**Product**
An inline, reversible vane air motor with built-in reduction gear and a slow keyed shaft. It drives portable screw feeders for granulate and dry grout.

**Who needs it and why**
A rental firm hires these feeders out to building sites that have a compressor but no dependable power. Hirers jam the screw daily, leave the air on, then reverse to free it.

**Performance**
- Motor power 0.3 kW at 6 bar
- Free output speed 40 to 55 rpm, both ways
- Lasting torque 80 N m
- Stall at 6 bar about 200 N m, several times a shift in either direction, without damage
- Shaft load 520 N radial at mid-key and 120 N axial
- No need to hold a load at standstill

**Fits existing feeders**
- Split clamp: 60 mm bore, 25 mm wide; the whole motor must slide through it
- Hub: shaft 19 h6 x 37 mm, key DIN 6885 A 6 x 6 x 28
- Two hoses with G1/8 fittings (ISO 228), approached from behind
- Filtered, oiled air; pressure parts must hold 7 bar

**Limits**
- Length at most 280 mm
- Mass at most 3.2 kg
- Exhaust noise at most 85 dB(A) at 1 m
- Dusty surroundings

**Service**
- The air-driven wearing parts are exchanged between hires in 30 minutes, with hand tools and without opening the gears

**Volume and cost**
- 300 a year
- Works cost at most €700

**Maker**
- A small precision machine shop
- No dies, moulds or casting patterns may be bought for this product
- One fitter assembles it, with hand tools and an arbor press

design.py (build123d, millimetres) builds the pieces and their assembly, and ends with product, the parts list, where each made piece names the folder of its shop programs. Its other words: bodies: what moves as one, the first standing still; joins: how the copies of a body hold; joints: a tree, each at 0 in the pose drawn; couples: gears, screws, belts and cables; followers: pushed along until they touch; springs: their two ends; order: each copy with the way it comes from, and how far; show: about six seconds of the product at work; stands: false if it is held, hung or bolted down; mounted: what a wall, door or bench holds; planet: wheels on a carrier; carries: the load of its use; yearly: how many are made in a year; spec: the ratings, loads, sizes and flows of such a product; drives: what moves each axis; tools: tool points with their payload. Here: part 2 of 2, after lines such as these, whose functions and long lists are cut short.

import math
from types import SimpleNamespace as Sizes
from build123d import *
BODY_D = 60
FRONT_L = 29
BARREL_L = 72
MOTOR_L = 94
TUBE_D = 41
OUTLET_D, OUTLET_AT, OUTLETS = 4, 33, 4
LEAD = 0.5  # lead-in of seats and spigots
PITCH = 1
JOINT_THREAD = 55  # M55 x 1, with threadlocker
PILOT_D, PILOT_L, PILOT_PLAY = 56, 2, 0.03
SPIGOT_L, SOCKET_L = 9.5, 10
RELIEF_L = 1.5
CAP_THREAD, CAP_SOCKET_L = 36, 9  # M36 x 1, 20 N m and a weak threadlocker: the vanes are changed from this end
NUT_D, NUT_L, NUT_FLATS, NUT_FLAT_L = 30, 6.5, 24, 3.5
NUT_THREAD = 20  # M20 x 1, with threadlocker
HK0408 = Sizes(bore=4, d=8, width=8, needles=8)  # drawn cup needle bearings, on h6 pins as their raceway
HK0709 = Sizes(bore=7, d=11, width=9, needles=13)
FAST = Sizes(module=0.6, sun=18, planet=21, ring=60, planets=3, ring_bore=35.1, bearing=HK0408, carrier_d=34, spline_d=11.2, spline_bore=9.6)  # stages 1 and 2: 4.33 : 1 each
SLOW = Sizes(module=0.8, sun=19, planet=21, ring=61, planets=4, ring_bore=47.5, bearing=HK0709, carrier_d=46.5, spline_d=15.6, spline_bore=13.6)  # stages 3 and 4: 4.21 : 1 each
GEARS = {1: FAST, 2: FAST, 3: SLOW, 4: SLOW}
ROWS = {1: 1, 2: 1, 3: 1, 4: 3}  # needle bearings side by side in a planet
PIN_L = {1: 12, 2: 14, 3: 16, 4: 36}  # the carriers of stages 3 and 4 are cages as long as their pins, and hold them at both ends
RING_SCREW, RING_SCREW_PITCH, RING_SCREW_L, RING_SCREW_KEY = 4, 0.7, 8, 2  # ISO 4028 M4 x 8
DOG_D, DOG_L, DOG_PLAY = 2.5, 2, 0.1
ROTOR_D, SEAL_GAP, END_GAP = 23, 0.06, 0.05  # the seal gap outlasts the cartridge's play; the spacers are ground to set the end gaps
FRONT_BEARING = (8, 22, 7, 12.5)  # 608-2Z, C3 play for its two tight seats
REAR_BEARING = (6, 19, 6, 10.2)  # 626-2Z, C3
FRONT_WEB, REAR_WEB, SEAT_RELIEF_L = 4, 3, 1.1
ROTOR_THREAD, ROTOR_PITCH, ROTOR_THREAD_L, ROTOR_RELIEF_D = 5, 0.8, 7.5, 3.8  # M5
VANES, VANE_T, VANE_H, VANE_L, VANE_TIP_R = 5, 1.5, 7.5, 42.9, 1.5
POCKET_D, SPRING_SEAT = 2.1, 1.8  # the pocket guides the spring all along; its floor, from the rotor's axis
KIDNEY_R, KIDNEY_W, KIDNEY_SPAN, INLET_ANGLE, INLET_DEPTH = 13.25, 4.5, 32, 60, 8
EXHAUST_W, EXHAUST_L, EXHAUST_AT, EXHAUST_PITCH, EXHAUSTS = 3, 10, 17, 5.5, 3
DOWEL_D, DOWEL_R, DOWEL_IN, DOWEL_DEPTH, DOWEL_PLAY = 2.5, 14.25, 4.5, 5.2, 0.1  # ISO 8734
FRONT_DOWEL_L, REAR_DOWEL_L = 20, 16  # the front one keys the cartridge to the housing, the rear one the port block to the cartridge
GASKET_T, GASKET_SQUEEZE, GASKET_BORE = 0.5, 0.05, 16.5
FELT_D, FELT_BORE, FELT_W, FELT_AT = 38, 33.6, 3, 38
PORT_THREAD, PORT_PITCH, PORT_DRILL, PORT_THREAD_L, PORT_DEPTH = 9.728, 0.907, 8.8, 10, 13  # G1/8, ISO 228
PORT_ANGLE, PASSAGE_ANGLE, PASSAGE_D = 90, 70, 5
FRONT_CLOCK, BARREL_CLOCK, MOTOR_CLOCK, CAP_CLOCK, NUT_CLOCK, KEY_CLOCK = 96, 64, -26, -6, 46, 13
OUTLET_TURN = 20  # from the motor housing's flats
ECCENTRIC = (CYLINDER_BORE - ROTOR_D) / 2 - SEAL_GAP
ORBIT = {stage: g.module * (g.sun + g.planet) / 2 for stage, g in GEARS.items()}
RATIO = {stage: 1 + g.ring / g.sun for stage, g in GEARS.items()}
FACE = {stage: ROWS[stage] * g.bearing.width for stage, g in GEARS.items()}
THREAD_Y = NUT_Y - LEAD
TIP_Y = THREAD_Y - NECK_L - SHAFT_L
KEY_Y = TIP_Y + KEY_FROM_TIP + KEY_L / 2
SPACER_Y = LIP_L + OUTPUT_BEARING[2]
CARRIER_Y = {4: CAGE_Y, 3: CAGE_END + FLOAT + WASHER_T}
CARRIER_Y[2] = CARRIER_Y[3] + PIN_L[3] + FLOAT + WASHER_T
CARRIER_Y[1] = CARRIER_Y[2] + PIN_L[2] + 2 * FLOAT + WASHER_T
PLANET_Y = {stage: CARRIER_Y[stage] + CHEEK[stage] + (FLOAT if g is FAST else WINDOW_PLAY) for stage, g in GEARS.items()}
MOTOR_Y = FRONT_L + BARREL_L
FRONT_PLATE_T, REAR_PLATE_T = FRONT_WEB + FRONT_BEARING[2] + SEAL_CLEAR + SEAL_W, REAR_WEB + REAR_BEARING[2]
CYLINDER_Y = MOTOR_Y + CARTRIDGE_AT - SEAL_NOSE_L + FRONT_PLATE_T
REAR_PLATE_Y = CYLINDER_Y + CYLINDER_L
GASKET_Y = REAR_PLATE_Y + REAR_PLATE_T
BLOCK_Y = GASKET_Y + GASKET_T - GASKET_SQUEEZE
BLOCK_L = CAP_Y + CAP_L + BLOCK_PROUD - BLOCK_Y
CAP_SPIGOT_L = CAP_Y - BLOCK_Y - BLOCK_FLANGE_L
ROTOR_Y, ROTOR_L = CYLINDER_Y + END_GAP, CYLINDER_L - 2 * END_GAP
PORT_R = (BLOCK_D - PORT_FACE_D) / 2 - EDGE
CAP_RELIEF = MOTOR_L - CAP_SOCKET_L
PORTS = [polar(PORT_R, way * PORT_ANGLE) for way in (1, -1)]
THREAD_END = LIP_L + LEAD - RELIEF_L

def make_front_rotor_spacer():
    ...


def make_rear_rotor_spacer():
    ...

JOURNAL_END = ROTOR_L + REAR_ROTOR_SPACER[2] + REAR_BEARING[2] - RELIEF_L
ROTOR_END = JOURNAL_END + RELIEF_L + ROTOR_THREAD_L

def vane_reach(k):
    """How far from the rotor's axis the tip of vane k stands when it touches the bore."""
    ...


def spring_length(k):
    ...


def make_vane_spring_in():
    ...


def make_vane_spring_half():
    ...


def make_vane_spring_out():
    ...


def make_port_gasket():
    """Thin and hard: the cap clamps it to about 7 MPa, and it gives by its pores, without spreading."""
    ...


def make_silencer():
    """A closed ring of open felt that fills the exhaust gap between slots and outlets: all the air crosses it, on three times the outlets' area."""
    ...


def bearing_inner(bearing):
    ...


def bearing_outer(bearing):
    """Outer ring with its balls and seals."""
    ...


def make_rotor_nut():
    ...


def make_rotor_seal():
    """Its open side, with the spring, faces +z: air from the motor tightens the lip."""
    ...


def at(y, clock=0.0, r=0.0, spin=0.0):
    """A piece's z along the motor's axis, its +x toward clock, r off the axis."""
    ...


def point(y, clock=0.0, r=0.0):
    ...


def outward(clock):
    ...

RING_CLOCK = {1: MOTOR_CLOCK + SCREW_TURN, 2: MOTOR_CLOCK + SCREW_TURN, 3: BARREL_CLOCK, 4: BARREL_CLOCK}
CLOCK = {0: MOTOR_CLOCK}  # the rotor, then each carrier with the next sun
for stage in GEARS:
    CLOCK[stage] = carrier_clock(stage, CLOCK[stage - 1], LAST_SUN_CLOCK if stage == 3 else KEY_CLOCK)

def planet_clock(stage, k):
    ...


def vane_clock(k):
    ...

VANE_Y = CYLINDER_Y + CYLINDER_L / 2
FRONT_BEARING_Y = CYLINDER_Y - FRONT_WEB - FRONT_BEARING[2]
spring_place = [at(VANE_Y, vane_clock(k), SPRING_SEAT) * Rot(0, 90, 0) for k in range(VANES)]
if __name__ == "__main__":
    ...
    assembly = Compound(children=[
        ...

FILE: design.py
        spring_place[0] * make_vane_spring_in(),  # Vane spring in-1
        *[spring_place[k] * make_vane_spring_half() for k in (1, 4)],  # Vane spring half
        *[spring_place[k] * make_vane_spring_out() for k in (2, 3)],  # Vane spring out
        at(CYLINDER_Y - FRONT_WEB) * make_front_rotor_spacer(),  # Front rotor spacer-1
        at(ROTOR_Y + ROTOR_L) * make_rear_rotor_spacer(),  # Rear rotor spacer-1
        at(FRONT_BEARING_Y) * bearing_inner(FRONT_BEARING),  # Front bearing inner-1
        at(FRONT_BEARING_Y) * bearing_outer(FRONT_BEARING),  # Front bearing outer-1
        at(CYLINDER_Y - FRONT_PLATE_T) * make_rotor_seal(),  # Rotor seal-1
        at(REAR_PLATE_Y + REAR_WEB) * bearing_inner(REAR_BEARING),  # Rear bearing inner-1
        at(REAR_PLATE_Y + REAR_WEB) * bearing_outer(REAR_BEARING),  # Rear bearing outer-1
        at(GASKET_Y) * make_rotor_nut(),  # Rotor nut-1
        at(GASKET_Y - GASKET_SQUEEZE / 2, MOTOR_CLOCK) * make_port_gasket(),  # Port gasket-1
        at(MOTOR_Y + FELT_AT) * make_silencer(),  # Silencer-1
    ])

BLACK, GROUND, BRIGHT = "blackened steel", "ground steel", "bright steel"
ALLOY, CASE, LIGHT = "alloy steel 42CrMo4", "case-hardening steel 16MnCr5", "aluminium 6061-T6"
ALONG, FORWARD = [0, 1, 0], [0, -1, 0]
AIR_BAR, FREE_RPM = 6, 15500
WORKING_TORQUE, STALL_TORQUE = 80, 215  # N m: the lasting rating, and a stall at full pressure
RADIAL_LOAD, AXIAL_LOAD = 520, 120


def made(name, material, finish=GROUND, **more):
    return {name: {"folder": name.lower().replace(" ", "_"), "material": material, "finish": finish, **more}}


def thread(male, d, start, end, pitch=PITCH, x=0, y=0):
    return {"male": male, "d": d, "pitch": pitch, "from": [x, y, start], "to": [x, y, end]}


def copies(name, *numbers):
    return [f"{name}-{n}" for n in numbers]


def bought_dowel(d, fit, length):
    return {"bought": f"hardened dowel pin {d} {fit} x {length}, steel" + ", ISO 8734" * (fit == "m6"), "material": "hardened steel, 60 HRC", "finish": GROUND}


def bought_needle_bearing(names, bearing, cup_grams, needle_grams):
    unit = f"drawn cup needle bearing HK{bearing.bore:02}{bearing.width:02}, {bearing.bore} x {bearing.d} x {bearing.width}"
    return {names[0]: {"bought": unit, "material": "case-hardened sheet steel", "finish": BRIGHT, "grams": cup_grams},
            names[1]: {"bought": unit, "material": "bearing steel 100Cr6 needles in a steel cage", "finish": BRIGHT, "grams": needle_grams}}


EACH = {stage: range(g.planets) for stage, g in GEARS.items()}
SMALL_BEARING, BEARING = ("Small needle cup", "Small needles"), ("Needle cup", "Needles")
CARRIER_JOINT = {1: "carrier 1", 2: "carrier 2", 3: "carrier 3", 4: "output"}
CARRIER = {1: "First carrier-1", 2: "Second carrier-1", 3: "Middle carrier-1", 4: "Output shaft-1"}
SUN = {1: "First sun-1", 2: "Second sun-1", 3: "Middle sun-1", 4: "Output sun-1"}
RING = {1: "Ring sleeve-1", 2: "Ring sleeve-1", 3: "Gear barrel-1", 4: "Gear barrel-1"}
WASHER = {1: "Small thrust washer-1", 2: "Thrust washer-1", 3: "Thrust washer-2"}
PLANET = {1: copies("First planet", 1, 2, 3), 2: copies("First planet", 4, 5, 6), 3: copies("Middle planet", 1, 2, 3, 4), 4: copies("Output planet", 1, 2, 3, 4)}
PIN_NAME = {1: "First pin", 2: "Second pin", 3: "Planet pin", 4: "Cage pin"}
PIN = {stage: [f"{name}-{k + 1}" for k in EACH[stage]] for stage, name in PIN_NAME.items()}
SPRING = ["Vane spring in-1", "Vane spring half-1", "Vane spring out-1", "Vane spring out-2", "Vane spring half-2"]


def planet_name(stage, k):
    return f"planet {stage}{'abcd'[k]}"


def bearings_of(stage, k):
    """Cup and needles of each bearing in a planet, from the front."""
    g, rows_before = GEARS[stage], stage in (2, 4)
    return [[f"{name}-{(rows_before + row) * g.planets + k + 1}" for name in (SMALL_BEARING if g is FAST else BEARING)] for row in range(ROWS[stage])]


def needles_of(stage):
    return [inner for k in EACH[stage] for _, inner in bearings_of(stage, k)]


def planet_steps(stage, k, way):
    """A planet takes its needle bearings, packed with grease, and goes to its place."""
    bearings = [{"put": pair, "from": ALONG, "travel": FACE[stage] + 3} for pair in bearings_of(stage, k)]
    return [{"group": planet_name(stage, k), "steps": [{"put": [PLANET[stage][k]]}, *bearings]}, {"put": ["@" + planet_name(stage, k)], "from": way, "travel": 30}]


def carrier_steps(stage):
    """A carrier takes the next sun, in a cage its planets, and its pins."""
    return [
        {"put": [CARRIER[stage]]},
        *[{"put": [SUN[later]], "from": FORWARD, "travel": 10} for later in SUN if later == stage + 1],
        *[step for k in EACH[stage] if GEARS[stage] is SLOW for step in planet_steps(stage, k, outward(planet_clock(stage, k)))],
        {"put": PIN[stage], "from": ALONG, "travel": PIN_L[stage] + 2}]


def stage_steps(stage):
    """A stage is lowered into the upright motor: loose planets round their sun, then the carrier and its washer."""
    return [
        *[step for k in EACH[stage] if GEARS[stage] is FAST for step in planet_steps(stage, k, FORWARD)],
        {"group": f"stage {stage}", "steps": carrier_steps(stage)},
        {"put": [f"@stage {stage}"], "from": FORWARD, "travel": 65},
        {"put": [WASHER[stage]], "from": FORWARD, "travel": 45}]


def port(way):
    return point(BLOCK_Y + BLOCK_L - 2, MOTOR_CLOCK + way * PORT_ANGLE, PORT_R)


# There are no electrics. The supply is oiled air at 6 bar (7 at most), about 0.59 m3/min, through an outside 5/3 valve,
# which also stops the motor by venting both ports. The idle port is a second exhaust.
# The gear room is shut off from the air by the rotor seal, and holds 15 g of lithium complex EP grease, NLGI 1, spread over
# teeth and needles as each stage goes in. Every 500 hours it takes 3 g more through the ring screw's hole.
product = {
    "name": "Vane air motor with planetary gearbox",
    "yearly": 300,
    "pieces": {
        **made("Front housing", ALLOY, BLACK, threads=[thread(True, JOINT_THREAD, FRONT_L + PILOT_L + RELIEF_L, FRONT_L + SPIGOT_L)]),
        **made("Gear barrel", ALLOY, BLACK, threads=[thread(False, JOINT_THREAD, PILOT_L + LEAD, SOCKET_L - RELIEF_L), thread(False, JOINT_THREAD, BARREL_L - SOCKET_L + RELIEF_L, BARREL_L - PILOT_L - LEAD)]),
        **made("Motor housing", ALLOY, BLACK, threads=[thread(True, JOINT_THREAD, -SPIGOT_L, -PILOT_L - RELIEF_L), thread(False, CAP_THREAD, CAP_RELIEF + RELIEF_L, MOTOR_L)]),
        **made("Inlet cap", LIGHT, "anodised aluminium", threads=[thread(True, CAP_THREAD, -CAP_SPIGOT_L, -RELIEF_L)]),
        **made("Port block", LIGHT, "anodised aluminium", threads=[thread(False, PORT_THREAD, BLOCK_L - PORT_THREAD_L, BLOCK_L, PORT_PITCH, x, y) for x, y in PORTS]),
        **made("Output shaft", CASE, BLACK, threads=[thread(True, NUT_THREAD, THREAD_Y, THREAD_END)]),
        **made("Locknut", "steel C45", BLACK, threads=[thread(False, NUT_THREAD, 0, NUT_L)]),
        **made("Inner spacer", "steel C45"), **made("Outer spacer", "steel C45"),
        **made("Ring sleeve", ALLOY),
        **made("First carrier", CASE), **made("Second carrier", CASE), **made("Middle carrier", CASE),
        **made("First sun", CASE), **made("Second sun", CASE), **made("Middle sun", CASE), **made("Output sun", CASE),
        **made("First planet", CASE), **made("Middle planet", CASE), **made("Output planet", CASE),
        **made("Thrust washer", "spring steel", BRIGHT), **made("Small thrust washer", "spring steel", BRIGHT), **made("Thrust plate", "spring steel", BRIGHT),
        **made("Front plate", CASE), **made("Cylinder", "cast iron", "cast iron"), **made("Rear plate", CASE),
        **made("Rotor", CASE, threads=[thread(True, ROTOR_THREAD, JOURNAL_END + RELIEF_L, ROTOR_END, ROTOR_PITCH)]),
        **made("Vane", "phenolic laminate", "brown plastic"),
        **made("Vane spring in", "spring steel", BRIGHT), **made("Vane spring half", "spring steel", BRIGHT), **made("Vane spring out", "spring steel", BRIGHT),  # one spring under three names
        **made("Front rotor spacer", "steel C45"), **made("Rear rotor spacer", "steel C45"),
        **made("Port gasket", "card", "green card"),  # nitrile-bound fibre gasket sheet
        **made("Silencer", "felt", "grey felt"),  # coarse, open non-woven polyester
        "Key": {"bought": "parallel key DIN6885 A 6 x 6 x 28, steel 42CrMo4, quenched and tempered", "material": ALLOY, "finish": BRIGHT, "grams": 7.55},
        "Output bearing inner": {"bought": "BEARING 6004"}, "Output bearing outer": {"bought": "BEARING 6004", "finish": BLACK},  # 2RS: bright rings with black seals
        "Front bearing inner": {"bought": "BEARING 608"}, "Front bearing outer": {"bought": "BEARING 608"},
        "Rear bearing inner": {"bought": "BEARING 626"}, "Rear bearing outer": {"bought": "BEARING 626"},
        "Circlip": {"bought": "bore circlip DIN 472 42 x 1.75, groove 44.5 x 1.85", "material": "spring steel", "finish": "blackened spring steel", "grams": 5.434},
        **bought_needle_bearing(SMALL_BEARING, HK0408, 0.88, 0.72), **bought_needle_bearing(BEARING, HK0709, 1.43, 1.17),
        **{name: bought_dowel(GEARS[stage].bearing.bore, "h6", PIN_L[stage]) for stage, name in PIN_NAME.items()},
        "Front dowel": bought_dowel(DOWEL_D, "m6", FRONT_DOWEL_L), "Rear dowel": bought_dowel(DOWEL_D, "m6", REAR_DOWEL_L),
        "Rotor nut": {"bought": "ISO7040 M5"},
        "Sun clip": {"bought": "DIN6799 3.2"},
        "Ring screw": {"bought": "set screw with dog point ISO 4028 M4 x 8", "material": "steel 45H", "finish": BLACK, "grams": 0.5, "threads": [thread(True, RING_SCREW, 0, RING_SCREW_L - DOG_L, RING_SCREW_PITCH)]},
        "Rotor seal": {"bought": "rotary shaft seal 8 x 22 x 4, type A, FKM", "material": "rubber FKM", "finish": "brown rubber", "grams": 3},
    },
    "bodies": {  # needle cages and thrust washers are free to creep round; each is listed with a neighbour
        "housing": ["Gear barrel-1"],
        "output": ["Output shaft-1", "Key-1", "Locknut-1", "Inner spacer-1", *copies("Output bearing inner", 1, 2), *PIN[4], *needles_of(4)],
        **{CARRIER_JOINT[stage]: [CARRIER[stage], SUN[stage + 1], WASHER[stage], *PIN[stage], *needles_of(stage)] for stage in (3, 2, 1)},
        **{planet_name(stage, k): [PLANET[stage][k], *[outer for outer, _ in bearings_of(stage, k)]] for stage in GEARS for k in EACH[stage]},
        "rotor": ["Rotor-1", SUN[1], "Sun clip-1", "Front rotor spacer-1", "Rear rotor spacer-1", "Front bearing inner-1", "Rear bearing inner-1", "Rotor nut-1", *SPRING],
        **{f"vane {k + 1}": [f"Vane-{k + 1}"] for k in range(VANES)},
    },
    "joins": [  # the threads of housings, cap, ring screw and locknut also have threadlocker, which is not listed
        ["Key-1", "Output shaft-1", "press"],
        *[[name, "Output shaft-1", "press"] for name in copies("Output bearing inner", 1, 2)],
        ["Circlip-1", "Front housing-1", "snap"], ["Sun clip-1", "Rotor-1", "snap"],
        ["Ring sleeve-1", "Motor housing-1", "press"],
        *[[name, CARRIER[stage], "press"] for stage in GEARS for name in PIN[stage]],
        *[[SUN[stage + 1], CARRIER[stage], "press"] for stage in (1, 2, 3)],
        *[[outer, PLANET[stage][k], "press"] for stage in GEARS for k in EACH[stage] for outer, _ in bearings_of(stage, k)],
        ["Front dowel-1", "Cylinder-1", "press"], ["Rear dowel-1", "Cylinder-1", "press"],
        ["Front bearing inner-1", "Rotor-1", "press"], ["Rear bearing inner-1", "Rotor-1", "press"],
        ["Front bearing outer-1", "Front plate-1", "press"], ["Rear bearing outer-1", "Rear plate-1", "press"],
        ["Rotor seal-1", "Front plate-1", "press"],
        ["Silencer-1", "Motor housing-1", "glue"],
    ],
    "joints": [
        {"name": "output", "type": "hinge", "on": "housing", "moves": "output", "at": point(SPACER_Y), "axis": ALONG},
        *[{"name": CARRIER_JOINT[stage], "type": "hinge", "on": "housing", "moves": CARRIER_JOINT[stage], "at": point(CARRIER_Y[stage]), "axis": ALONG} for stage in (3, 2, 1)],
        {"name": "rotor", "type": "hinge", "on": "housing", "moves": "rotor", "at": point(VANE_Y), "axis": ALONG},
        *[{"name": planet_name(stage, k), "type": "hinge", "on": CARRIER_JOINT[stage], "moves": planet_name(stage, k), "at": point(PLANET_Y[stage] + FACE[stage] / 2, planet_clock(stage, k), ORBIT[stage]), "axis": ALONG} for stage in GEARS for k in EACH[stage]],
        *[{"name": f"vane {k + 1}", "type": "slide", "on": "rotor", "moves": f"vane {k + 1}", "at": point(VANE_Y, vane_clock(k), ROTOR_D / 2), "axis": outward(vane_clock(k)),
           "range": [vane_reach(0) - vane_reach(k) - 0.1, vane_reach(0) + 2 * ECCENTRIC - vane_reach(k) + 0.1]} for k in range(VANES)],
    ],
    "couples": [couple for stage in (4, 3, 2, 1) for couple in (
        *[{"follows": planet_name(stage, k), "drive": CARRIER_JOINT[stage], "ratio": -GEARS[stage].ring / GEARS[stage].planet, "between": [PLANET[stage][k], RING[stage]], "planet": True} for k in EACH[stage]],
        {"follows": CARRIER_JOINT.get(stage - 1, "rotor"), "drive": CARRIER_JOINT[stage], "ratio": RATIO[stage], "between": [SUN[stage], PLANET[stage][0]], "planet": True})],
    "followers": [{"joint": f"vane {k + 1}", "between": [f"Vane-{k + 1}", "Cylinder-1"], "toward": 1} for k in range(VANES)],
    "springs": [{"copy": SPRING[k], "from": ["rotor", point(VANE_Y, vane_clock(k), SPRING_SEAT)], "to": [f"vane {k + 1}", point(VANE_Y, vane_clock(k), SPRING_SEAT + spring_length(k))]} for k in range(VANES)],
    "drives": [{"joint": "output", "by": ["Cylinder-1", "Rotor-1"], "rated": WORKING_TORQUE, "peak": STALL_TORQUE, "speed": round(FREE_RPM * 6 / math.prod(RATIO.values())), "brake": False}],
    "tools": [{"on": "Output shaft-1", "at": point(KEY_Y), "payload_kg": round(RADIAL_LOAD / 9.81)}],
    "order": [
        {"put": ["Motor housing-1"]},
        {"put": ["Thrust plate-1"], "from": FORWARD, "travel": 30},
        {"put": ["Ring sleeve-1"], "from": FORWARD, "travel": 30},
        {"put": ["Ring screw-1"], "from": outward(RING_CLOCK[1]), "travel": 12},
        {"put": ["Silencer-1"], "from": ALONG, "travel": 60},
        {"group": "cartridge", "steps": [
            {"put": ["Rotor-1"]},
            {"put": ["Rear rotor spacer-1"], "from": ALONG, "travel": 20},
            {"put": ["Rear plate-1"], "from": ALONG, "travel": 20},
            {"put": ["Rear bearing inner-1", "Rear bearing outer-1"], "from": ALONG, "travel": 16},
            {"put": ["Rotor nut-1"], "from": ALONG, "travel": 10},
            # Each vane goes in through the slit of a loading sleeve of the cylinder's bore, which is turned on to hold it.
            # The cylinder pushes the sleeve back over its lead-in, as on a piston's rings, and the sleeve is opened and taken away.
            *[step for k in range(VANES) for step in ({"put": [SPRING[k]], "from": outward(vane_clock(k)), "travel": 12}, {"put": [f"Vane-{k + 1}"], "from": outward(vane_clock(k)), "travel": 12})],
            {"group": "cylinder", "steps": [{"put": ["Cylinder-1"]}, {"put": ["Front dowel-1"], "from": FORWARD, "travel": 8}, {"put": ["Rear dowel-1"], "from": ALONG, "travel": 8}]},
            {"put": ["@cylinder"], "from": FORWARD, "travel": 85},
            {"put": ["Front rotor spacer-1"], "from": FORWARD, "travel": 30},
            {"put": ["Front plate-1"], "from": FORWARD, "travel": 30},
            {"put": ["Front bearing inner-1", "Front bearing outer-1"], "from": FORWARD, "travel": 30},
            {"put": ["Rotor seal-1"], "from": FORWARD, "travel": 20},
            {"put": [SUN[1]], "from": FORWARD, "travel": 12},
            {"put": ["Sun clip-1"], "from": outward(CLOCK[0] - 90), "travel": 8},
            {"put": ["Port gasket-1"], "from": ALONG, "travel": 14}]},
        {"put": ["@cartridge"], "from": ALONG, "travel": 100},
        {"put": ["Port block-1"], "from": ALONG, "travel": 15},
        {"put": ["Inlet cap-1"], "from": ALONG, "travel": 30},
        # The motor now stands on its cap, and all the rest comes from above, each mesh in turn.
        *stage_steps(1), *stage_steps(2),
        {"put": ["Gear barrel-1"], "from": FORWARD, "travel": 40},
        *stage_steps(3),
        {"group": "front", "steps": [
            {"put": ["Front housing-1"]},
            {"put": ["Output bearing inner-1", "Output bearing outer-1"], "from": ALONG, "travel": 40},
            {"put": ["Inner spacer-1", "Outer spacer-1"], "from": ALONG, "travel": 30},
            {"put": ["Output bearing inner-2", "Output bearing outer-2"], "from": ALONG, "travel": 25},
            {"put": ["Circlip-1"], "from": ALONG, "travel": 12},
            {"group": "shaft", "steps": carrier_steps(4)},
            {"put": ["@shaft"], "from": ALONG, "travel": 90},
            {"put": ["Locknut-1"], "from": FORWARD, "travel": 50}]},
        {"put": ["@front"], "from": FORWARD, "travel": 45},
        {"put": ["Key-1"], "from": outward(CLOCK[4]), "travel": 8},
    ],
    "show": [{"move": {"output": 360}, "seconds": 3, "steady": True}, {"move": {"output": 0}, "seconds": 3, "steady": True}],
    "stands": False,
    "mounted": ["Gear barrel-1"],  # clamped round its 60 mm diameter
    "carries": [{"on": ["Output shaft-1"], "newtons": RADIAL_LOAD}, {"on": ["Output shaft-1"], "newtons": AXIAL_LOAD, "way": ALONG}],
    "spec": {
        "size": [BODY_D, BLOCK_Y + BLOCK_L - TIP_Y, BODY_D],
        "grams": 2800,
        "mates": [["Port block-1", "G1/8"]],
        "loads": [{"joint": "output", "newton_metres": STALL_TORQUE}, {"in": "Cylinder-1", "bar": AIR_BAR + 1}],
        "flows": [  # the vanes shut the inlets off from the exhaust, and carry the air from one to the other; the exhaust crosses the porous silencer
            *[{"of": "air", "bar": AIR_BAR, "in": port(way), "out": point(REAR_PLATE_Y - INLET_DEPTH / 2, MOTOR_CLOCK + way * INLET_ANGLE, KIDNEY_R), "bore": 4} for way in (1, -1)],
            {"of": "air", "bar": 0.5, "in": point(CYLINDER_Y + EXHAUST_AT, MOTOR_CLOCK + 180, ROTOR_D / 2 + ECCENTRIC), "out": point(MOTOR_Y + OUTLET_AT, MOTOR_CLOCK + OUTLET_TURN, TUBE_D / 2 - 1)}],
    },
}
